We supply reading accessories to libraries, chapels and gift shops. Their customers keep one large book at home, read it at a table, and want a single piece of furniture for both. We need a wooden lectern box: shut, it stores the book; set up, it holds the book open at a slope.

1. Volume is 2,000 a year. Factory cost should stay under 25 dollars, with any tooling spread over the first year.
2. It stores one book of up to 240 x 170 x 40 mm and 1.8 kg, lying flat. The book's cover must not rest on a hard surface.
3. Shut, it fits a shelf bay 360 mm wide, 280 mm deep and 120 mm high, with everything that sticks out.
4. Empty, it weighs no more than 1 kg. One person can pick it up from a flat table with both hands, with the book inside.
5. Set up, the reading face slopes at 30 to 40 degrees, and the open book does not slide off.
6. Set up, it carries 50 N straight down at the middle of the reading face, book included, without folding or tipping.
7. While the book is taken out or put back, the lid stays open by itself, so that both hands are free.
8. Setting up and packing away need no tools, and no part comes loose that could be lost.
9. It lives indoors at 30 to 70 % relative humidity, all year, without cracking or jamming.
10. It is a gift as much as a tool: dark red wood, with a pierced ornament on top.

# The design

## What the book and the shelf decide

The book needs 240 x 170 x 40 mm of clear room. The shelf allows 360 x 280 x 120 mm outside. Height is the tight one: feet, floor, book and lid share 120 mm.

Opened, the same book is 340 mm wide and 240 mm tall. I accept that it overhangs the reading face slightly.

The main load case is 50 N at the middle of the sloping face. The second is a knock on the lid while it stands open.

## Where the slope comes from

| Choice | Alternative | Why it loses |
|---|---|---|
| Flat lid that props up | Box with a fixed sloping top | A 170 mm deep book between 10 mm walls needs 190 mm. At 30° that rises 110 mm, on top of 40 mm for the book at the low edge: 150 mm, over the 120 mm limit |
| Two struts along the side walls | One strut in the middle | Folded, it lies in the book's bed |
| Struts that stay on the box | Loose prop sticks | Can be lost |
| Plywood | Solid beech | A 250 mm panel moves about 4.5 mm across the grain (0.3 % per point of moisture, 6 points), so it cannot be glued round a frame |

The lid is therefore the reading face, hinged at the reader's side and propped at the far side to 35°, the middle of the range. Lacquered wood will not hold a book there, since that takes a friction coefficient of tan 35° = 0.70. A ledge 180 mm long and 18 mm high stands near the hinged edge.

## Box and lid as two mitred frames

The box is 306 x 235 mm outside, with walls 42 mm high. The lid frame is 20 mm high. Both are 10 mm plywood. The wall thickness follows from the strut's pivot screw, which goes 7.5 mm into the wall: a 6 mm wall would let it through.

A 3 mm floor and a 3 mm pierced panel, both 320 x 250 mm, close the frames and brace the mitres. Thin plates keep the mass down, and their overhang gives a finger grip on the lid.

Eight foot plates, crossed in pairs, lift the floor 19 mm so that fingers pass under it. Their tenons enter the floor directly beneath the walls, so the load goes straight down.

## Holding the lid open

The lid's mass centre lies about 111 mm in front of the hinge pin and 16 mm above it. It balances about 8° short of upright. Hinges with a built-in stop at 95° let it rest past that point. A ribbon would do the same job with more pieces and more fixings, so the cost aim favours the hinge.

The hinge leaves 0.8 mm between the rims at the back, so the lid lands on its front edge without binding.

## Holding the lid shut

Lifted by a loose lid, the box would swing open and drop the book on a foot. Box and book pull with 2.65 x 9.81 = 26 N. A plywood hook on the front wall, turned by hand, therefore takes a beech peg in the front rail. Its slot runs on an arc about the pivot, so the pull does not turn it open.

The 26 N bends the hook's 6.5 mm neck to about 7 MPa, and the peg, at 3.5 mm from the rail, to 4 MPa. The hook turns on the same screw, sleeve and washers as a strut, and their drag keeps it upright. Turned down, it rests on the floor's edge, clear of the lid.

## Struts that find their place

Each strut is 4 mm plywood, 13 mm wide and 155 mm from pivot to tip. It folds down beside the book. Swung up, its heel meets a beech peg, and it leans 12.3° towards the hinges, right under its seat.

**Load.** The 50 N acts 85 mm from the hinge pin, and the struts' line passes 202 mm from it: 50 x 85 / 202 = 21 N. The lid adds about 1 N. That is 11 N each, or 22 N if one strut takes it all; I size for 25 N. With E = 5 GPa, a pinned strut buckles at π² x 5000 x 69 / 155² = 140 N.

**Seat.** The strut stands 22.7° off the lid's normal, so the load pushes its tip up the slope. Friction alone would need a coefficient of 0.42. The strut's shoulder bears on the front rail instead, with 25 x sin 22.7° = 10 N. A cleat in each front corner gives the tip a pocket, with a step about 3 mm behind it that stops a knock from folding the strut.

**Cheek.** Pivot play lets the tip move 7.8 mm inward, to 5.5 + 7.8 = 13.3 mm from the side rail. A 12 mm cleat with an open side would keep 2.7 mm of it, and a harder sideways push, I estimate 2 N with the lid empty, would drop the lid on fingers. So the cleat is 15 mm wide, and a 4 mm cheek closes its pocket. A pivot hole cut 0.1 mm wide adds 155 x 0.1 / 4 = 3.9 mm of lean, which makes 17.2 mm. The cheek's 3 mm bevel opens the mouth to 18 mm and leads the tip in.

**Peg.** A 10 N push at the tip puts 10 x 155 / 15 = 103 N on the 6 mm peg. At 3.5 mm from the wall that bends it to 17 MPa, which beech bears.

**Pivot.** The screw is driven home on a brass sleeve 5 mm long, so a turning strut cannot unwind it. The sleeve leaves 0.7 mm for a wave washer that is 1.1 mm high when free. I estimate 45 N of spring force and 0.4 N of drag at the tip, both to be tested. Nothing needs adjusting.

## Materials and processes at 2,000 a year

This volume does not pay for moulds. Flat pieces come straight from sheet, and the frames from ripped strip.

| Piece | Material | Process | What it asks of the shape |
|---|---|---|---|
| Floor, pierced panel | plywood 3 mm | laser; floor countersinks drilled | through cuts, no loose islands, webs drawn at 3.5 mm |
| Feet, struts, cheeks, catch | plywood 4 mm | laser; bevel of the cheeks sanded | slots and mortises with 0.3 mm play; strut sheet sanded to 4 mm ± 0.1 |
| Ledge | plywood 6 mm | laser | tenons shorter than the panel is thick |
| Cleats | plywood 15 mm | laser | one flat profile |
| Walls, rails | plywood 10 mm | rip, bevel, mitre, drill | one thickness, blind pilots |
| Stop pegs, catch peg | beech dowel | saw | 12 mm long, 5.5 mm proud of the wall or rail |
| Lining | felt 3 mm | steel-rule die | plain rectangle, 0.5 mm under the room between the walls |

The wood gets a burgundy stain and satin lacquer; glue faces stay bare.

**Bought:** two plated steel stop hinges, wood screws, panel pins, brass sleeves, flat and wave washers.

## Order of assembly

1. Glue the long feet into the floor, then push the side feet up over them.
2. Glue the walls to each other and to the floor; drive ten screws from below.
3. Glue the rails, cleats and cheeks to the panel, pin the panel to the rails, then glue in the ledge.
4. Stain and lacquer box, lid, struts, catch and pegs.
5. Glue in the lining and the pegs.
6. Stack washers, sleeve and strut or catch on each pivot, and drive the screw home.
7. Swing the struts up, set the lid on them and screw on the hinges.

## Check against the brief

| Need | Verdict |
|---|---|
| 1. Cost | Not costed: sheet, laser time, bought parts, die and assembly are to be priced against the 25 dollars before release. Laser-cut sheet, one strip thickness, stock hinges and a simple die serve it |
| 2. Book | Met: 270 mm between the pivot screw heads, 215 mm deep, 45 mm under the cleats. With both folded struts leaning in by all their play, 259 mm. Felt under the book |
| 3. Shelf | Met: 320 x 251 x 106 mm, ledge, hinges and catch included |
| 4. Mass, lifting | Met: about 1.1 dm³ of plywood at 0.68 kg/dm³ is 0.75 kg; lining and hardware bring it to 0.85 kg, of 1 kg allowed. 19 mm under the floor for fingers |
| 5. Slope | Slope met: 35°, within 30 to 40°. A ledge stops the book, which pulls with 1.8 x 9.81 x sin 35° = 10 N; its glue joint is to be tested |
| 6. 50 N | Missed while a strut left short of its peg can fold. With both on their pegs, struts and tipping are met by calculation: the load falls 35 mm behind the box's middle, and the feet reach 117 mm. The pierced panel and the ledge's glue joint are to be tested |
| 7. Lid stays open | Met on a level table: it rests about 13° past balance |
| 8. No tools, nothing loose | Met: lid, struts and catch turn by hand and stay screwed to the box |
| 9. Humidity | To be tested; plywood is chosen for it |
| 10. Look | Met: burgundy stain, pierced panel |

**Weak spots, all still open**

- With the lid open, about 2 N on its top edge tips the empty box: 8.3 N x 65 mm / 307 mm. With the book inside it takes about 8 N. Holding the box down and forcing the lid, at an estimated 20 N, bends the hinges. The buyer must be asked how hard a knock the open lid has to take; feet that reach further back and stiffer hinges are then to be worked out.
- The catch works only when it is turned up. Forgotten, it lets a box lifted by the lid swing open and drop the book on a foot. It must give way to a catch that closes by itself as the lid shuts.
- The struts must be swung right up to their pegs. One left far short stands behind its cleat, on friction alone. A knock can then drop lid and book on the reader's hands. The cleats must run on towards the hinges, with steps that catch a short strut, and the cheeks must run on with them, or a sideways push could take the strut off a step. The fretwork's side teeth start 123 mm from the panel's middle and the cheeks reach in to 124 mm, so the teeth beside them must go. The steps' depth and spacing are to be worked out and tested, within the 14 mm that the cleats reach down now, which leaves the book its 45 mm.

The steps, the longer cheeks and the panel without those teeth are not yet in the model that follows. Nor is the self-closing catch. I will not release it until it has all four and the open lid's knock is settled.

design.py (build123d, millimetres) builds the pieces and their assembly, and ends with product, the parts list, where each made piece names the folder of its shop programs. Its other words: bodies: what moves as one, the first standing still; joins: how the copies of a body hold; joints: a tree, each at 0 in the pose drawn; after: joints that move first; holds_by: the pair that keeps a setting, or hand, or load; flexible: thin and springy; stops: copies that meet at the end of a range; springs: their two ends; order: each copy with the way it comes from, and how far; show: about six seconds of the product at work; carries: the load of its use; yearly: how many are made in a year; spec: the ratings, loads, sizes and flows of such a product.

FILE: design.py
"""Lectern box: a plywood book box whose fretwork lid rests on two fold-away struts."""
from math import asin, atan2, cos, degrees, radians, sin, sqrt

from build123d import *


# Base plate and lid panel
PLATE_L, PLATE_W, PLATE_T = 320, 250, 3
CORNER_R, SCALLOP_DEPTH = 20, 4.5
LONG_SCALLOP, SHORT_SCALLOP = (36, 50, 74), (31, 44, 66)  # cusp, crest and trough, from the middle of the side

# Mitred frames
BOX_L, BOX_W, WALL_T = 306, 235, 10
WALL_H, RAIL_H, MITRE = 42, 20, 45
RIM_BEVEL = 1  # both edges of each rim, where box and lid meet
INNER_L, INNER_W = BOX_L - 2 * WALL_T, BOX_W - 2 * WALL_T
LINING_T, LINING_PLAY = 3, 0.5

# Feet: two plates halved into each other
PLY_T = 4  # sheet of the feet, struts, cheeks and catch, sanded to thickness within 0.1
JOINT_PLAY = 0.3  # in halving slots and mortises, and beyond the tenons
FOOT_H, FOOT_INSET = 19, 4
FOOT_NOSE, FOOT_HEEL, FOOT_SOLE, FOOT_TAIL = 8, 4, 17, 46  # from the crossing
FOOT_KNEE, FOOT_HOLLOW, TAIL_H = (24, 3), (36, 12), 4
TENON_AT, TENON_L, TENON_H = 24, 16, PLATE_T - JOINT_PLAY
FOOT_X, FOOT_Y = BOX_L / 2 - FOOT_INSET, BOX_W / 2 - FOOT_INSET
FLOOR_Z = FOOT_H + PLATE_T
RIM_Z = FLOOR_Z + WALL_H

WEB, LEAST_PIERCING = 3.5, 14  # web width; area of the smallest opening
FIELD_X, FIELD_Y = 117, 80
BAND_GAP, TOOTH_H, TOOTH_W, TOOTH_PITCH = 6, 14, 17, 26
LONG_TEETH, SHORT_TEETH = 9, 6
LOZENGE, LOZENGE_X = 6, 118  # in each corner of the border, clear of the cheeks
CARTOUCHE = [(0, 66), (20, 54), (74, 16), (88, 0)]
SCROLLS = [((96, 59), 23, 200), ((101, 18), 18, 290), ((55, 64), 18, 330)]  # centre, radius, where the curl starts
SPRAYS = [  # tendrils that tie the cartouche to the scrolls and the frame, each an arc through three points
    ((37, 64), (28, 70), (23, 82)), ((19, 53), (13, 67), (0, 75)), ((33, 47), (37, 51), (41, 53)),
    ((52, 37), (64, 42), (75, 50)), ((63, 27), (74, 33), (86, 28))]
CURL, EYE, BUD = 0.7, 0.4, 0.24  # of the scroll's radius
PETAL_RINGS = [(8, 7, 20, 5), (16, 24, 38, 5)]

# Book ledge
LEDGE_L, LEDGE_H, LEDGE_T, LEDGE_R = 180, 18, 6, 10
LEDGE_Y, LEDGE_TENON_L, LEDGE_PITCH, LEDGE_TENONS = 111, 20, 44, 4

# Stop hinges; their leaves lie on the outside of the back wall and rail
HINGE_L, HINGE_X, HINGE_GAP = 25, 99, 0.8  # the gap lets the lid shut on its front edge without binding
LEAF_W, LEAF_T, HINGE_PIN_D, KNUCKLE_L, KNUCKLE_PLAY = 18, 1.5, 2, 9, 0.1
HINGE_HOLE_PITCH, HINGE_HOLE_AT = 15, 8.5
HINGE_STOP, LUG_L = 95, 5.5  # a lug on each knuckle meets the other leaf, and the lid stands open past its balance
KNUCKLE_R = HINGE_PIN_D / 2 + LEAF_T
HINGE_Y, HINGE_Z = BOX_W / 2 + KNUCKLE_R, RIM_Z + HINGE_GAP / 2
HINGE_SCREW_X = [side * HINGE_X + end * HINGE_HOLE_PITCH / 2 for side in (-1, 1) for end in (-1, 1)]
SLOPE = 35

# Struts
STRUT_W, PIVOT_Y, PIVOT_DROP = 13, -89, 10
SHOULDER_IN, TIP_RELIEF, TIP_R = 3, 5, 1.5  # the tip's sloping front leads the front rail down over the shoulder
HEEL_R, PEG_AT = 17.5, 15  # the heel below the pivot meets a peg in the wall when the tip is under its seat
PEG_D, PEG_L, PEG_HOLE = 6, 12, (6.1, 6.5)

# Cleats in the lid's front corners: a pocket for the strut's tip, a step behind it and a ramp that leads into it
CLEAT_T, CLEAT_FLOOR, POCKET_L = 15, 4, 11.5  # wide enough for the whole tip when the strut tilts inward as far as its pivot allows
CLEAT_STEP, CLEAT_END = (13.5, 8.5), (28, 14)  # from the front rail and from the panel
CHEEK_BEVEL = 3  # on the cheek that closes the pocket's inner side; it leads a leaning tip in

# Pivots: the screw is driven home on a sleeve and a seat washer, and the sleeve's length sets the wave washer's squeeze
SLEEVE_D, SLEEVE_BORE, SLEEVE_L, PIVOT_HOLE_D = 4, 3.1, 5, 4.2
WASHER_D, WASHER_BORE, WASHER_T = 12, 4.3, 0.3  # the flat washer between wave washer and strut
SEAT_BORE, SEAT_T = 3.2, 0.5  # the seat washer on the wall
WAVE_D, WAVE_T, WAVE_H = 11, 0.3, 1.1  # squeezed from this free height to the gap, it presses with about 45 N
WASHER_GAP = SLEEVE_L - PLY_T - WASHER_T
PIVOT_Z, WAVE_SEAT_X = RIM_Z - PIVOT_DROP, INNER_L / 2 - SEAT_T
STRUT_X = WAVE_SEAT_X - SLEEVE_L + PLY_T / 2

# Catch: a hook on the front wall, on a pivot like the struts', takes a peg in the front rail
CATCH_W, CATCH_R, CATCH_PLAY = 20, 23, 1  # CATCH_R is from pivot to peg, CATCH_PLAY the peg's in the slot
CATCH_PEG_H = 7  # above the rail's rim, clear of the panel pin
CATCH_Z, CATCH_OUT = RIM_Z + CATCH_PEG_H - CATCH_R, SEAT_T + SLEEVE_L - PLY_T / 2
CATCH_DOWN = degrees(asin((CATCH_Z - FLOOR_Z - CATCH_W / 2) / CATCH_R))  # below level, where its head rests on the base

# Fasteners: (diameter, length), and their pilots (diameter, depth)
PIVOT_SCREW, PIVOT_PILOT, PIVOT_HEAD = (3, 13), (2, 7.5), (6, 2.1)
PIVOT_SHANK, PIVOT_PITCH, PIVOT_SLOT = 4.8, 1.35, 0.8
HINGE_SCREW, HINGE_PILOT = (2.5, 8), (1.8, 7)
BASE_SCREW, BASE_PILOT, BASE_HOLE_D = (2.5, 16), (1.8, 14), 2.7
PIN = (0.8, 12)  # headless, through the panel into the rails
LONG_FIXINGS, SHORT_FIXINGS = (-90, 0, 90), (-45, 45)  # along the walls and rails
FIXINGS = [(x, side * (BOX_W - WALL_T) / 2) for side in (-1, 1) for x in LONG_FIXINGS]
FIXINGS += [(side * (BOX_L - WALL_T) / 2, y) for side in (-1, 1) for y in SHORT_FIXINGS]

# Propped, the cleats lie on the struts' tips, and the load drives their shoulders against the front rail's inner face
SEAT = Vector(0, HINGE_Y - PIVOT_Y, HINGE_Z - PIVOT_Z) + Vector(0, -HINGE_Y - INNER_W / 2, HINGE_GAP / 2 + SHOULDER_IN).rotate(Axis.X, -SLOPE)
SHOULDER_AT = sqrt(SEAT.length**2 - (STRUT_W / 2) ** 2)
LEAN = degrees(atan2(SEAT.Y, SEAT.Z) + atan2(STRUT_W / 2, SHOULDER_AT))
TIP_ANGLE = SLOPE - LEAN
PEG = Vector(0, PIVOT_Y, PIVOT_Z) + Vector(0, (STRUT_W + PEG_D) / 2, -PEG_AT).rotate(Axis.X, -LEAN)

ON_BASE = (Align.CENTER, Align.MIN)
STANDING = (Align.CENTER, Align.CENTER, Align.MIN)


def ogee(start, end):
    """Two equal arcs, level at both ends."""
    middle = (Vector(start) + Vector(end)) / 2
    way = (end[0] - start[0], 0)
    first = TangentArc(start, middle, tangent=way, mode=Mode.PRIVATE)
    return [first, TangentArc(middle, end, tangent=first % 1, mode=Mode.PRIVATE)]


def scalloped_side(length, reach, cusp, crest, trough):
    """Half a side of a plate, from its middle to the corner's round."""
    low = reach - SCALLOP_DEPTH
    with BuildLine(mode=Mode.PRIVATE) as side:
        TangentArc((0, reach), (cusp, low), tangent=(1, 0))
        TangentArc((crest, reach), (cusp, low), tangent=(-1, 0))
        add(ogee((crest, reach), (trough, low)))
        add(ogee((trough, low), (length - CORNER_R, reach)))
    return side.edges()


def plate_outline():
    x, y = PLATE_L / 2, PLATE_W / 2
    diagonal = Plane(origin=(0, 0, 0), z_dir=(1, -1, 0))
    with BuildSketch(mode=Mode.PRIVATE) as outline:
        with BuildLine():
            add(scalloped_side(x, y, *LONG_SCALLOP))
            add([edge.mirror(diagonal) for edge in scalloped_side(y, x, *SHORT_SCALLOP)])
            CenterArc((x - CORNER_R, y - CORNER_R), CORNER_R, 0, 90)
            mirror(about=Plane.YZ)
            mirror(about=Plane.XZ)
        make_face()
    return outline.sketch


def scroll(radius):
    """The solid curl inside a ring: it winds in to a bud, and two tendrils tie it to the ring."""
    with BuildSketch(mode=Mode.PRIVATE) as curl:
        with BuildLine(mode=Mode.PRIVATE):
            outer = CenterArc(((1 - CURL) * radius, 0), CURL * radius, 0, 180)
            inner = CenterArc((0, 0), EYE * radius, 180, 180)
            ties = [RadiusArc(Vector(EYE * radius, 0).rotate(Axis.Z, start), Vector(radius, 0).rotate(Axis.Z, start + 35), radius) for start in (180, 275)]
        for stem in (outer, inner, *ties):
            SlotArc(stem, WEB)
        with Locations(((EYE - BUD) * radius + WEB / 2, 0)):
            Circle(BUD * radius)
    return curl.sketch


def scrollwork():
    """The openings round the plain cartouche."""
    top, neck, hip, point = CARTOUCHE
    with BuildSketch(mode=Mode.PRIVATE) as field:
        with BuildLine():
            cusp = TangentArc(top, neck, tangent=(1, -1))
            belly = TangentArc(neck, hip, tangent=cusp % 1)
            TangentArc(hip, point, tangent=belly % 1)
            Polyline(point, (FIELD_X, 0), (FIELD_X, FIELD_Y), (0, FIELD_Y), top)
        make_face()
        Rectangle(WEB, 2 * PLATE_W, mode=Mode.SUBTRACT)
        Rectangle(2 * PLATE_L, WEB, mode=Mode.SUBTRACT)
        for spray in SPRAYS:
            SlotArc(Edge.make_three_point_arc(*spray), WEB, mode=Mode.SUBTRACT)
        for centre, radius, start in SCROLLS:
            with Locations(Location(centre, start)):
                Circle(radius + WEB / 2, mode=Mode.SUBTRACT)
                Circle(radius - WEB / 2)
                add(scroll(radius), mode=Mode.SUBTRACT)
    with BuildSketch(mode=Mode.PRIVATE) as openings:
        add([face for face in field.faces() if face.area > LEAST_PIERCING])
        mirror(about=Plane.YZ)
        mirror(about=Plane.XZ)
    return openings.sketch


def zigzag(reach, count):
    """A row of triangles that point in and out by turns."""
    with BuildSketch(mode=Mode.PRIVATE) as band:
        for teeth, root, way in ((count, reach + TOOTH_H, -1), (count - 1, reach, 1)):
            with Locations((0, root)), GridLocations(TOOTH_PITCH, 0, teeth, 1):
                Polygon((-way * TOOTH_W / 2, 0), (way * TOOTH_W / 2, 0), (0, way * TOOTH_H), align=None)
    return band.sketch


def petal(inner, outer, width):
    with BuildSketch(mode=Mode.PRIVATE) as leaf:
        with BuildLine():
            SagittaArc((inner, 0), (outer, 0), width / 2)
            mirror(about=Plane.XZ)
        make_face()
    return leaf.sketch


def make_fretwork_panel():
    with BuildPart() as panel:
        with BuildSketch():
            add(plate_outline())
            add(scrollwork(), mode=Mode.SUBTRACT)
            for turn in (0, 180):
                add(zigzag(FIELD_Y + BAND_GAP, LONG_TEETH), rotation=turn, mode=Mode.SUBTRACT)
                add(zigzag(FIELD_X + BAND_GAP, SHORT_TEETH), rotation=turn + 90, mode=Mode.SUBTRACT)
            with GridLocations(2 * LOZENGE_X, 2 * (FIELD_Y + BAND_GAP) + LOZENGE, 2, 2):
                Rectangle(LOZENGE, LOZENGE, rotation=45, mode=Mode.SUBTRACT)
            for count, *size in PETAL_RINGS:
                leaf = petal(*size)
                with PolarLocations(0, count):
                    add(leaf, mode=Mode.SUBTRACT)
            with Locations((0, LEDGE_Y)), GridLocations(LEDGE_PITCH, 0, LEDGE_TENONS, 1):
                Rectangle(LEDGE_TENON_L + JOINT_PLAY, LEDGE_T + JOINT_PLAY, mode=Mode.SUBTRACT)
        extrude(amount=PLATE_T)
    return panel.part


def make_base():
    with BuildPart() as base:
        with BuildSketch():
            add(plate_outline())
            with GridLocations(2 * (FOOT_X - TENON_AT), 2 * FOOT_Y, 2, 2):
                Rectangle(TENON_L + JOINT_PLAY, PLY_T + JOINT_PLAY, mode=Mode.SUBTRACT)
            with GridLocations(2 * FOOT_X, 2 * (FOOT_Y - TENON_AT), 2, 2):
                Rectangle(PLY_T + JOINT_PLAY, TENON_L + JOINT_PLAY, mode=Mode.SUBTRACT)
        extrude(amount=PLATE_T)
        with Locations([Location((x, y, 0), (180, 0, 0)) for x, y in FIXINGS]):
            CounterSinkHole(BASE_HOLE_D / 2, BASE_SCREW[0], counter_sink_angle=90)
    return base.part


def foot_plate(slot_at):
    """Lies flat, the crossing at x = 0 and the sole at y = 0; the halving slot opens at y = slot_at."""
    with BuildPart() as foot:
        with BuildSketch():
            with BuildLine():
                heel = (-FOOT_HEEL, 0)
                TangentArc((-FOOT_NOSE, FOOT_H), heel, tangent=(0, -1))
                Line(heel, (FOOT_SOLE, 0))
                TangentArc((FOOT_SOLE, 0), FOOT_KNEE, tangent=(1, 0))
                rise = Line(FOOT_KNEE, FOOT_HOLLOW)
                tail = TangentArc(FOOT_HOLLOW, (FOOT_TAIL, FOOT_H - TAIL_H), tangent=rise % 1)
                Polyline(tail @ 1, (FOOT_TAIL, FOOT_H), (-FOOT_NOSE, FOOT_H))
            make_face()
            with Locations((TENON_AT, FOOT_H)):
                Rectangle(TENON_L, TENON_H, align=ON_BASE)
            with Locations((0, slot_at)):
                Rectangle(PLY_T + JOINT_PLAY, FOOT_H + JOINT_PLAY, mode=Mode.SUBTRACT)
        extrude(amount=PLY_T / 2, both=True)
    return foot.part


def make_long_foot():
    return foot_plate(0)


def make_side_foot():
    return foot_plate(FOOT_H)


def make_book_ledge():
    with BuildPart() as ledge:
        with BuildSketch() as strip:
            Rectangle(LEDGE_L, LEDGE_H, align=ON_BASE)
            fillet(strip.vertices().group_by(Axis.Y)[-1], LEDGE_R)
            with GridLocations(LEDGE_PITCH, 0, LEDGE_TENONS, 1):
                Rectangle(LEDGE_TENON_L, TENON_H, align=(Align.CENTER, Align.MAX))
        extrude(amount=LEDGE_T / 2, both=True)
    return ledge.part


def strut_tip():
    # Shoulder, front and back corner of the tip, which stands in the cleat's pocket
    shoulder = Vector(SHOULDER_AT, STRUT_W / 2)
    front = shoulder + Vector(RAIL_H - CLEAT_FLOOR - SHOULDER_IN, -TIP_RELIEF).rotate(Axis.Z, -TIP_ANGLE)
    seat = (front.Y + STRUT_W / 2) / cos(radians(TIP_ANGLE))
    return shoulder, front, front + Vector(0, -seat).rotate(Axis.Z, -TIP_ANGLE)


def make_strut():
    heel = -sqrt(HEEL_R**2 - (STRUT_W / 2) ** 2)
    with BuildPart() as strut:
        with BuildSketch() as blank:
            with BuildLine():
                sides = Polyline((heel, STRUT_W / 2), *strut_tip(), (heel, -STRUT_W / 2))
                ThreePointArc(sides @ 0, (-HEEL_R, 0), sides @ 1)
            make_face()
            fillet(blank.vertices().sort_by(Axis.X)[-2:], TIP_R)
            Circle(PIVOT_HOLE_D / 2, mode=Mode.SUBTRACT)
        extrude(amount=PLY_T / 2, both=True)
    return strut.part


def make_stop_peg():
    with BuildPart() as peg:
        Cylinder(PEG_D / 2, PEG_L, align=STANDING)
    return peg.part


def make_cleat():
    """Lies flat; its end at x = 0 butts on the front rail, and its back at y = 0 on the panel."""
    with BuildPart() as cleat:
        with BuildSketch():
            Polygon((0, 0), (CLEAT_END[0], 0), CLEAT_END, CLEAT_STEP, (POCKET_L, CLEAT_FLOOR), (0, CLEAT_FLOOR), align=None)
        extrude(amount=CLEAT_T / 2, both=True)
    return cleat.part


def make_cheek():
    """Lies flat; its back at y = 0 butts on the panel, and the bevel faces the pocket."""
    with BuildPart() as cheek:
        Box(*CLEAT_END, PLY_T, align=(Align.CENTER, Align.MIN, Align.CENTER))
        chamfer(cheek.edges().filter_by(Axis.X).group_by(Axis.Y)[-1].sort_by(Axis.Z)[-1:], CHEEK_BEVEL)
    return cheek.part


def make_catch():
    """Lies flat, the pivot at the origin; the slot runs on an arc about it and is open at one side."""
    with BuildPart() as catch:
        with BuildSketch():
            with Locations((CATCH_R / 2, 0)):
                SlotCenterToCenter(CATCH_R, CATCH_W)
            with BuildLine(mode=Mode.PRIVATE):
                path = CenterArc((0, 0), CATCH_R, 0, 60)
            SlotArc(path, PEG_D + CATCH_PLAY, mode=Mode.SUBTRACT)
            Circle(PIVOT_HOLE_D / 2, mode=Mode.SUBTRACT)
        extrude(amount=PLY_T / 2, both=True)
    return catch.part


def mitred_strip(length, height, rim, pilots=()):
    """Along x, the outer face at y = 0 and the inner at y = WALL_T, bevelled at z = rim; a pilot is (mouth, direction, diameter, depth)."""
    with BuildPart() as strip:
        with BuildSketch():
            Trapezoid(length, WALL_T, MITRE, align=ON_BASE)
        extrude(amount=height)
        chamfer(strip.edges().filter_by(Axis.X).filter_by_position(Axis.Z, rim, rim), RIM_BEVEL)
        for mouth, way, diameter, depth in pilots:
            with Locations(Plane(mouth, z_dir=way)):
                Cylinder(diameter / 2, depth, align=STANDING, mode=Mode.SUBTRACT)
    return strip.part


def base_pilots(places):
    return [((x, WALL_T / 2, 0), (0, 0, 1), *BASE_PILOT) for x in places]


def hinge_pilots(z):
    return [((x, 0, z), (0, 1, 0), *HINGE_PILOT) for x in HINGE_SCREW_X]


def strut_pilots(side):
    """For the pivot screw and the stop peg."""
    return [((side * y, WALL_T, z - FLOOR_Z), (0, -1, 0), *size) for y, z, size in ((PIVOT_Y, PIVOT_Z, PIVOT_PILOT), (PEG.Y, PEG.Z, PEG_HOLE))]


WALL, RAIL = (WALL_H, WALL_H), (RAIL_H, 0)  # height, and where the rim is
FRONT_WALL = BOX_L, *WALL, base_pilots(LONG_FIXINGS) + [((0, 0, CATCH_Z - FLOOR_Z), (0, 1, 0), *PIVOT_PILOT)]
BACK_WALL = BOX_L, *WALL, base_pilots(LONG_FIXINGS) + hinge_pilots(WALL_H + HINGE_GAP / 2 - HINGE_HOLE_AT)
LEFT_WALL = BOX_W, *WALL, base_pilots(SHORT_FIXINGS) + strut_pilots(-1)
RIGHT_WALL = BOX_W, *WALL, base_pilots(SHORT_FIXINGS) + strut_pilots(1)
FRONT_RAIL = BOX_L, *RAIL, [((0, 0, CATCH_PEG_H), (0, 1, 0), *PEG_HOLE)]
BACK_RAIL = BOX_L, *RAIL, hinge_pilots(HINGE_HOLE_AT - HINGE_GAP / 2)
SIDE_RAIL = BOX_W, *RAIL


def make_front_wall():
    return mitred_strip(*FRONT_WALL)


def make_back_wall():
    return mitred_strip(*BACK_WALL)


def make_left_wall():
    return mitred_strip(*LEFT_WALL)


def make_right_wall():
    return mitred_strip(*RIGHT_WALL)


def make_front_rail():
    return mitred_strip(*FRONT_RAIL)


def make_back_rail():
    return mitred_strip(*BACK_RAIL)


def make_side_rail():
    return mitred_strip(*SIDE_RAIL)


def make_lining():
    with BuildPart() as lining:
        with BuildSketch():
            RectangleRounded(INNER_L - LINING_PLAY, INNER_W - LINING_PLAY, LINING_PLAY)
        extrude(amount=LINING_T)
    return lining.part


def hinge_leaf(way):
    """The pin lies along x. way = -1: the lower leaf, with the outer knuckles and the pin; 1: the upper leaf."""
    with BuildPart() as leaf:
        with BuildSketch(Plane.YZ):
            Circle(KNUCKLE_R)
            with Locations((LEAF_T / 2 - KNUCKLE_R, way * LEAF_W / 2)):
                Rectangle(LEAF_T, LEAF_W)
            with Locations(Rot(0, 0, way * HINGE_STOP) * Pos((LEAF_T - HINGE_PIN_D) / 2, -way * LUG_L / 2)):
                Rectangle(LEAF_T, LUG_L)
        extrude(amount=HINGE_L / 2, both=True)
        notch = 2 * (KNUCKLE_R + KNUCKLE_PLAY)
        if way < 0:
            Box(KNUCKLE_L + KNUCKLE_PLAY, LEAF_W, notch, mode=Mode.SUBTRACT)
            Cylinder(HINGE_PIN_D / 2, HINGE_L, rotation=(0, 90, 0))
        else:
            with GridLocations(HINGE_L + KNUCKLE_L, 0, 2, 1):
                Box(HINGE_L, LEAF_W, notch, mode=Mode.SUBTRACT)
            Cylinder((HINGE_PIN_D + KNUCKLE_PLAY) / 2, HINGE_L, rotation=(0, 90, 0), mode=Mode.SUBTRACT)
        with Locations(Location((0, LEAF_T - KNUCKLE_R, way * HINGE_HOLE_AT), (-90, 0, 0))):
            with GridLocations(HINGE_HOLE_PITCH, 0, 2, 1):
                CounterSinkHole(1.1 * HINGE_SCREW[0] / 2, HINGE_SCREW[0], counter_sink_angle=90)
    return leaf.part


def make_wall_leaf():
    return hinge_leaf(-1)


def make_lid_leaf():
    return hinge_leaf(1)


def wood_screw(d, length):
    """Countersunk, with a head of twice the diameter."""
    with BuildPart() as screw:
        with BuildSketch(Plane.XZ):
            Polygon((0, 0), (0, -length), (0.1, -length), (d / 2, 1.2 * d - length), (d / 2, -d / 2), (d, 0), align=None)
        revolve(axis=Axis.Z)
    return screw.part


def make_hinge_screw():
    return wood_screw(*HINGE_SCREW)


def make_base_screw():
    return wood_screw(*BASE_SCREW)

def make_pivot_screw():
    """Round-head wood screw."""
    (d, length), (head_d, head_h) = PIVOT_SCREW, PIVOT_HEAD
    with BuildPart() as screw:
        with BuildSketch(Plane.XZ):
            with BuildLine():
                Polyline((0, head_h), (0, -length), (0.1, -length), (d / 2, d - length), (d / 2, 0), (head_d / 2, 0))
                TangentArc((0, head_h), (head_d / 2, 0), tangent=(1, 0))
            make_face()
        revolve(axis=Axis.Z)
        with Locations((0, 0, head_h)):
            Box(head_d, PIVOT_SLOT, head_h, mode=Mode.SUBTRACT)
    return screw.part


def ring(d, bore, height):
    with BuildPart() as part:
        Cylinder(d / 2, height, align=STANDING)
        Hole(bore / 2)
    return part.part


def make_pivot_sleeve():
    return ring(SLEEVE_D, SLEEVE_BORE, SLEEVE_L)


def make_seat_washer():
    return ring(WASHER_D, SEAT_BORE, SEAT_T)


def make_flat_washer():
    return ring(WASHER_D, WASHER_BORE, WASHER_T)


def make_wave_washer():
    """One bow, at its free height about z = 0."""
    radius = WAVE_D**2 / (8 * (WAVE_H - WAVE_T))
    with BuildPart() as washer:
        with BuildSketch(Plane.XZ), Locations((0, WAVE_H / 2 - radius)):
            Circle(radius)
            Circle(radius - WAVE_T, mode=Mode.SUBTRACT)
        extrude(amount=WAVE_D, both=True)
        Cylinder(WAVE_D / 2, WAVE_D, mode=Mode.INTERSECT)
        Hole(WASHER_BORE / 2)
    return washer.part


def make_panel_pin():
    with BuildPart() as pin:
        Cylinder(PIN[0] / 2, PIN[1], align=(Align.CENTER, Align.CENTER, Align.MAX))
    return pin.part


if __name__ == "__main__":
    box = Pos(0, 0, FLOOR_Z)
    hinge = Pos(0, HINGE_Y, HINGE_Z)
    raised = hinge * Rot(-SLOPE, 0, 0)
    lid = raised * Pos(0, -HINGE_Y, HINGE_GAP / 2)
    front, back = Pos(0, -BOX_W / 2), Pos(0, BOX_W / 2) * Rot(0, 0, 180)
    left, right = Pos(-BOX_L / 2, 0) * Rot(0, 0, -90), Pos(BOX_L / 2, 0) * Rot(0, 0, 90)
    corners = [(x, y) for x in (-1, 1) for y in (-1, 1)]
    inward = [Pos(side * INNER_L / 2, 0) * Rot(0, -90 * side, 0) for side in (-1, 1)]  # on the side walls, z into the box
    outward = Pos(0, -BOX_W / 2) * Rot(90, 0, 0)  # on the front, z out of the box
    pivots = [*[Pos(0, PIVOT_Y, PIVOT_Z) * wall for wall in inward], Pos(0, 0, CATCH_Z) * outward]
    peg_holes = [*[Pos(0, PEG.Y, PEG.Z) * wall for wall in inward], lid * Pos(0, 0, CATCH_PEG_H) * outward]
    upright = Rot(-LEAN, 0, 0) * Plane((0, 0, 0), x_dir=(0, 0, 1), z_dir=(1, 0, 0)).location
    on_leaf = Rot(-90, 0, 0)
    long_foot, side_foot, side_rail, strut = make_long_foot(), make_side_foot(), make_side_rail(), make_strut()
    wall_leaf, lid_leaf, pin = make_wall_leaf(), make_lid_leaf(), make_panel_pin()
    seat_washer, wave_washer, flat_washer = make_seat_washer(), make_wave_washer(), make_flat_washer()
    sleeve, peg, cleat, cheek = make_pivot_sleeve(), make_stop_peg(), make_cleat(), make_cheek()
    hinge_screw, base_screw, pivot_screw = make_hinge_screw(), make_base_screw(), make_pivot_screw()

    assembly = Compound(children=[
        Pos(0, 0, FOOT_H) * make_base(),  # Base-1
        *[Pos(x * FOOT_X, y * FOOT_Y) * Rot(0, 0, 90 + 90 * x) * Rot(90, 0, 0) * long_foot for x, y in corners],  # Long foot
        *[Pos(x * FOOT_X, y * FOOT_Y) * Rot(0, 0, -90 * y) * Rot(90, 0, 0) * side_foot for x, y in corners],  # Side foot
        box * front * make_front_wall(),  # Front wall-1
        box * back * make_back_wall(),  # Back wall-1
        box * left * make_left_wall(),  # Left wall-1
        box * right * make_right_wall(),  # Right wall-1
        *[Pos(x, y, FOOT_H) * Rot(180, 0, 0) * base_screw for x, y in FIXINGS],  # Base screw
        box * make_lining(),  # Lining-1
        *[hole * Pos(0, 0, -PEG_HOLE[1]) * peg for hole in peg_holes],  # Stop peg
        *[pivot * seat_washer for pivot in pivots],  # Seat washer
        *[pivot * Pos(0, 0, SEAT_T) * sleeve for pivot in pivots],  # Pivot sleeve
        *[pivot * Pos(0, 0, SEAT_T + WASHER_GAP / 2) * wave_washer for pivot in pivots],  # Wave washer
        *[pivot * Pos(0, 0, SEAT_T + WASHER_GAP) * flat_washer for pivot in pivots],  # Flat washer
        *[Pos(side * STRUT_X, PIVOT_Y, PIVOT_Z) * upright * strut for side in (-1, 1)],  # Strut
        pivots[2] * Pos(0, 0, CATCH_OUT) * Rot(0, 0, -CATCH_DOWN) * make_catch(),  # Catch-1
        *[pivot * Pos(0, 0, SEAT_T + SLEEVE_L) * pivot_screw for pivot in pivots],  # Pivot screw
        lid * front * make_front_rail(),  # Front rail-1
        lid * back * make_back_rail(),  # Back rail-1
        *[lid * side * side_rail for side in (left, right)],  # Side rail
        lid * Pos(0, 0, RAIL_H) * make_fretwork_panel(),  # Fretwork panel-1
        *[lid * Pos(x, y, RAIL_H + PLATE_T) * pin for x, y in FIXINGS],  # Panel pin
        *[lid * Pos(side * (INNER_L - CLEAT_T) / 2, -INNER_W / 2, RAIL_H) * Rot(0, 0, 90) * Rot(-90, 0, 0) * cleat for side in (-1, 1)],  # Cleat
        *[lid * Pos(side * (INNER_L / 2 - CLEAT_T - PLY_T / 2), (CLEAT_END[0] - INNER_W) / 2, RAIL_H) * Rot(0, 0, -90 * side) * Rot(-90, 0, 0) * cheek for side in (-1, 1)],  # Cheek
        lid * Pos(0, LEDGE_Y, RAIL_H + PLATE_T) * Rot(90, 0, 0) * make_book_ledge(),  # Book ledge-1
        *[hinge * Pos(x, 0) * wall_leaf for x in (-HINGE_X, HINGE_X)],  # Wall leaf
        *[raised * Pos(x, 0) * lid_leaf for x in (-HINGE_X, HINGE_X)],  # Lid leaf
        *[hinge * Pos(x, LEAF_T - KNUCKLE_R, -HINGE_HOLE_AT) * on_leaf * hinge_screw for x in HINGE_SCREW_X],  # Hinge screw
        *[raised * Pos(x, LEAF_T - KNUCKLE_R, HINGE_HOLE_AT) * on_leaf * hinge_screw for x in HINGE_SCREW_X],  # Hinge screw
    ])


def copies(name, last, first=1):
    return [f"{name}-{n}" for n in range(first, last + 1)]


def on_pivot(n, x):
    return [(2 * n - 3) * x, PIVOT_Y, PIVOT_Z]


def on_catch(out):
    return [0, -BOX_W / 2 - out, CATCH_Z]


# Travel: a strut stops on its peg and on the lining; the lid on the rim and, opened, on the hinges' lugs
TIP = strut_tip()[2]
STRUT_LEVEL = 90 - LEAN
STRUT_DOWN = STRUT_LEVEL + degrees(asin((PIVOT_Z - FLOOR_Z - LINING_T) / TIP.length) + atan2(TIP.Y, TIP.X))
CATCH_TURN = CATCH_DOWN + 90 + degrees(CATCH_PLAY / 2 / CATCH_R)  # from the base up to the peg, with the lid shut
LID_BACK = HINGE_STOP - SLOPE
LID_SHUT = -SLOPE - degrees(HINGE_GAP / (HINGE_Y + BOX_W / 2 - RIM_BEVEL))
BOOK, LEANING_LOAD = 20, 50  # newtons

WOOD = {"material": "plywood", "finish": "rosewood"}  # burgundy stain under satin lacquer
HINGE = {"bought": f"box hinge {HINGE_L} x {2 * LEAF_W} with {HINGE_STOP} degree stop", "material": "steel DC01", "finish": "bronze", "grams": 6.5}  # plated; each leaf is half of one 13 g hinge
WALLS = ["Front wall-1", "Right wall-1", "Back wall-1", "Left wall-1"]
RAILS = ["Front rail-1", "Side rail-2", "Back rail-1", "Side rail-1"]
LONG_FEET, SIDE_FEET, PINS = copies("Long foot", 4), copies("Side foot", 4), copies("Panel pin", len(FIXINGS))
PEGS, CLEATS, CHEEKS = copies("Stop peg", 3), copies("Cleat", 2), copies("Cheek", 2)
STRUTS = {"left strut": 1, "right strut": 2}
UP, DOWN = [0, 0, 1], [0, 0, -1]
LID_UP, LID_DOWN = ([0, way * sin(radians(SLOPE)), way * cos(radians(SLOPE))] for way in (1, -1))
LID_REAR = [0, cos(radians(SLOPE)), -sin(radians(SLOPE))]
LID_FRONT = [0, -cos(radians(SLOPE)), sin(radians(SLOPE))]

product = {
    "name": "Lectern box with fretwork lid",
    "yearly": 2000,
    "pieces": {
        **{name: {"folder": name.lower().replace(" ", "_"), **WOOD} for name in (
            "Base", "Long foot", "Side foot", "Front wall", "Back wall", "Left wall", "Right wall",
            "Front rail", "Back rail", "Side rail", "Fretwork panel", "Book ledge", "Strut", "Cleat", "Cheek", "Catch")},
        "Stop peg": {"folder": "stop_peg", **WOOD, "material": "beech"},
        "Lining": {"folder": "lining", "material": "felt", "finish": "black felt"},
        "Wall leaf": HINGE,
        "Lid leaf": HINGE,
        "Hinge screw": {"bought": "WOOD {}x{}".format(*HINGE_SCREW), "material": "cold-heading steel C10C", "finish": "bronze"},
        "Base screw": {"bought": "WOOD {}x{}".format(*BASE_SCREW)},
        "Pivot screw": {"bought": "round-head wood screw {} x {}".format(*PIVOT_SCREW), "material": "cold-heading steel C10C", "finish": "brass", "grams": 0.7,
                        "threads": [{"male": True, "d": PIVOT_SCREW[0], "pitch": -PIVOT_PITCH, "from": [0, 0, -PIVOT_SHANK], "to": [0, 0, -PIVOT_SCREW[1]]}]},
        "Pivot sleeve": {"bought": f"spacer sleeve {SLEEVE_BORE} x {SLEEVE_D} x {SLEEVE_L}", "material": "brass C360", "finish": "brass", "grams": 0.2},
        "Seat washer": {"bought": f"washer {SEAT_BORE} x {WASHER_D} x {SEAT_T}", "material": "steel DC01", "finish": "zinc steel", "grams": 0.4},
        "Wave washer": {"bought": f"single-wave spring washer {WASHER_BORE} x {WAVE_D} x {WAVE_T}, {WAVE_H} high", "material": "spring steel",
                        "finish": "blackened steel", "grams": 0.2, "flexible": True},
        "Flat washer": {"bought": f"shim washer {WASHER_BORE} x {WASHER_D} x {WASHER_T}", "material": "steel DC01", "finish": "zinc steel", "grams": 0.2},
        "Panel pin": {"bought": "headless nail {} x {}".format(*PIN), "material": "mild steel S235", "finish": "blackened steel", "grams": 0.05},
    },
    "bodies": {
        "box": ["Base-1"],
        "lid": [*RAILS, "Fretwork panel-1", "Book ledge-1", *CLEATS, *CHEEKS, "Stop peg-3", *PINS, *copies("Lid leaf", 2), *copies("Hinge screw", 8, 5)],
        **{name: [f"Strut-{n}", f"Flat washer-{n}"] for name, n in STRUTS.items()},
        "catch": ["Catch-1", "Flat washer-3"],
    },
    "joins": [
        *[[frame[k - 1], frame[k], "glue"] for frame in (WALLS, RAILS) for k in range(4)],
        *[[piece, "Base-1", "glue"] for piece in (*WALLS, *LONG_FEET, *SIDE_FEET, "Lining-1")],
        *[[*pair, "glue"] for pair in zip(LONG_FEET, SIDE_FEET)],
        *[[piece, "Fretwork panel-1", "glue"] for piece in (*RAILS, *CLEATS, *CHEEKS, "Book ledge-1")],
        *[[*pair, "glue"] for pair in (*zip(CLEATS, copies("Side rail", 2)), *zip(CLEATS, CHEEKS), *zip(PEGS, ("Left wall-1", "Right wall-1", "Front rail-1")))],
    ],
    "joints": [
        # At 0 the lid lies on the raised struts, which are folded only to shut it
        {"name": "lid", "type": "hinge", "on": "box", "moves": "lid", "at": [0, HINGE_Y, HINGE_Z], "axis": [-1, 0, 0],
         "range": [LID_SHUT, LID_BACK], "after": dict.fromkeys(STRUTS, STRUT_LEVEL), "holds_by": ["Strut-1", "Cleat-1"]},
        *[{"name": name, "type": "hinge", "on": "box", "moves": name, "at": on_pivot(n, STRUT_X), "axis": [-1, 0, 0],
           "range": [0, STRUT_DOWN], "after": {"lid": LID_BACK}, "holds_by": [f"Wave washer-{n}", f"Flat washer-{n}"]} for name, n in STRUTS.items()],
        {"name": "catch", "type": "hinge", "on": "box", "moves": "catch", "at": on_catch(CATCH_OUT), "axis": [0, -1, 0],
         "range": [0, CATCH_TURN], "after": {**dict.fromkeys(STRUTS, STRUT_LEVEL), "lid": LID_SHUT}, "holds_by": ["Wave washer-3", "Flat washer-3"]},
    ],
    "stops": [
        {"joint": "lid", "at": LID_SHUT, "between": ["Front rail-1", "Front wall-1"]},
        *[{"joint": "lid", "at": LID_BACK, "between": [f"Lid leaf-{n}", f"Wall leaf-{n}"]} for n in (1, 2)],
        *[{"joint": name, "at": at, "between": [f"Strut-{n}", stop]} for name, n in STRUTS.items()
          for at, stop in ((0, f"Stop peg-{n}"), (STRUT_DOWN, "Lining-1"))],
        *[{"joint": "catch", "at": at, "between": ["Catch-1", stop]} for at, stop in ((0, "Base-1"), (CATCH_TURN, "Stop peg-3"))],
    ],
    "springs": [
        *[{"copy": f"Wave washer-{n}", "from": ["box", on_pivot(n, WAVE_SEAT_X)], "to": [name, on_pivot(n, WAVE_SEAT_X - WASHER_GAP)]} for name, n in STRUTS.items()],
        {"copy": "Wave washer-3", "from": ["box", on_catch(SEAT_T)], "to": ["catch", on_catch(SEAT_T + WASHER_GAP)]},
    ],
    "order": [
        {"put": ["Base-1"]},
        {"put": LONG_FEET, "from": DOWN, "travel": 30},
        {"put": SIDE_FEET, "from": DOWN, "travel": 30},
        *[{"put": [wall], "from": UP, "travel": 60} for wall in WALLS],
        {"put": copies("Base screw", len(FIXINGS)), "from": DOWN, "travel": 40},
        {"put": ["Lining-1"], "from": UP, "travel": 60},
        *[{"put": [f"{piece}-{n}"], "from": [3 - 2 * n, 0, 0], "travel": 30} for n in STRUTS.values()
          for piece in ("Stop peg", "Seat washer", "Pivot sleeve", "Wave washer", "Flat washer", "Strut", "Pivot screw")],
        *[{"put": [piece], "from": [0, -1, 0], "travel": 30}
          for piece in ("Seat washer-3", "Pivot sleeve-3", "Wave washer-3", "Flat washer-3", "Catch-1", "Pivot screw-3")],
        {"group": "lid", "steps": [
            {"put": ["Fretwork panel-1"]},
            *[{"put": [rail], "from": LID_DOWN, "travel": 30} for rail in RAILS],
            {"put": CLEATS, "from": LID_DOWN, "travel": 30},
            {"put": CHEEKS, "from": LID_DOWN, "travel": 30},
            {"put": PINS, "from": LID_UP, "travel": 30},
            {"put": ["Book ledge-1"], "from": LID_UP, "travel": 30},
            {"put": ["Stop peg-3"], "from": LID_FRONT, "travel": 30}]},
        {"put": ["@lid"], "from": LID_UP, "travel": 60},
        *[{"put": [f"Wall leaf-{n}", f"Lid leaf-{n}"], "from": LID_REAR, "travel": 40} for n in (1, 2)],
        {"put": copies("Hinge screw", 4), "from": [0, 1, 0], "travel": 30},
        {"put": copies("Hinge screw", 8, 5), "from": LID_REAR, "travel": 30},
    ],
    "show": [
        {"move": {"lid": LID_BACK}, "seconds": 1},
        {"move": dict.fromkeys(STRUTS, STRUT_LEVEL), "seconds": 0.8},
        {"move": {"lid": LID_SHUT}, "seconds": 1.4},
        {"move": {"catch": CATCH_TURN}, "seconds": 0.6},
        {"move": {"catch": 0}, "seconds": 0.6},
        {"move": {"lid": LID_BACK}, "seconds": 1.4},
        {"move": dict.fromkeys(STRUTS, 0), "seconds": 0.8},
        {"move": {"lid": 0}, "seconds": 1},
    ],
    "carries": [{"on": ["Fretwork panel-1"], "newtons": LEANING_LOAD}, {"on": ["Lining-1"], "newtons": BOOK}],
    "spec": {"size": [PLATE_L, None, None], "grams": 852,
             "loads": [{"on": "Book ledge-1", "newtons": LEANING_LOAD * sin(radians(SLOPE)), "way": LID_REAR}]},
}
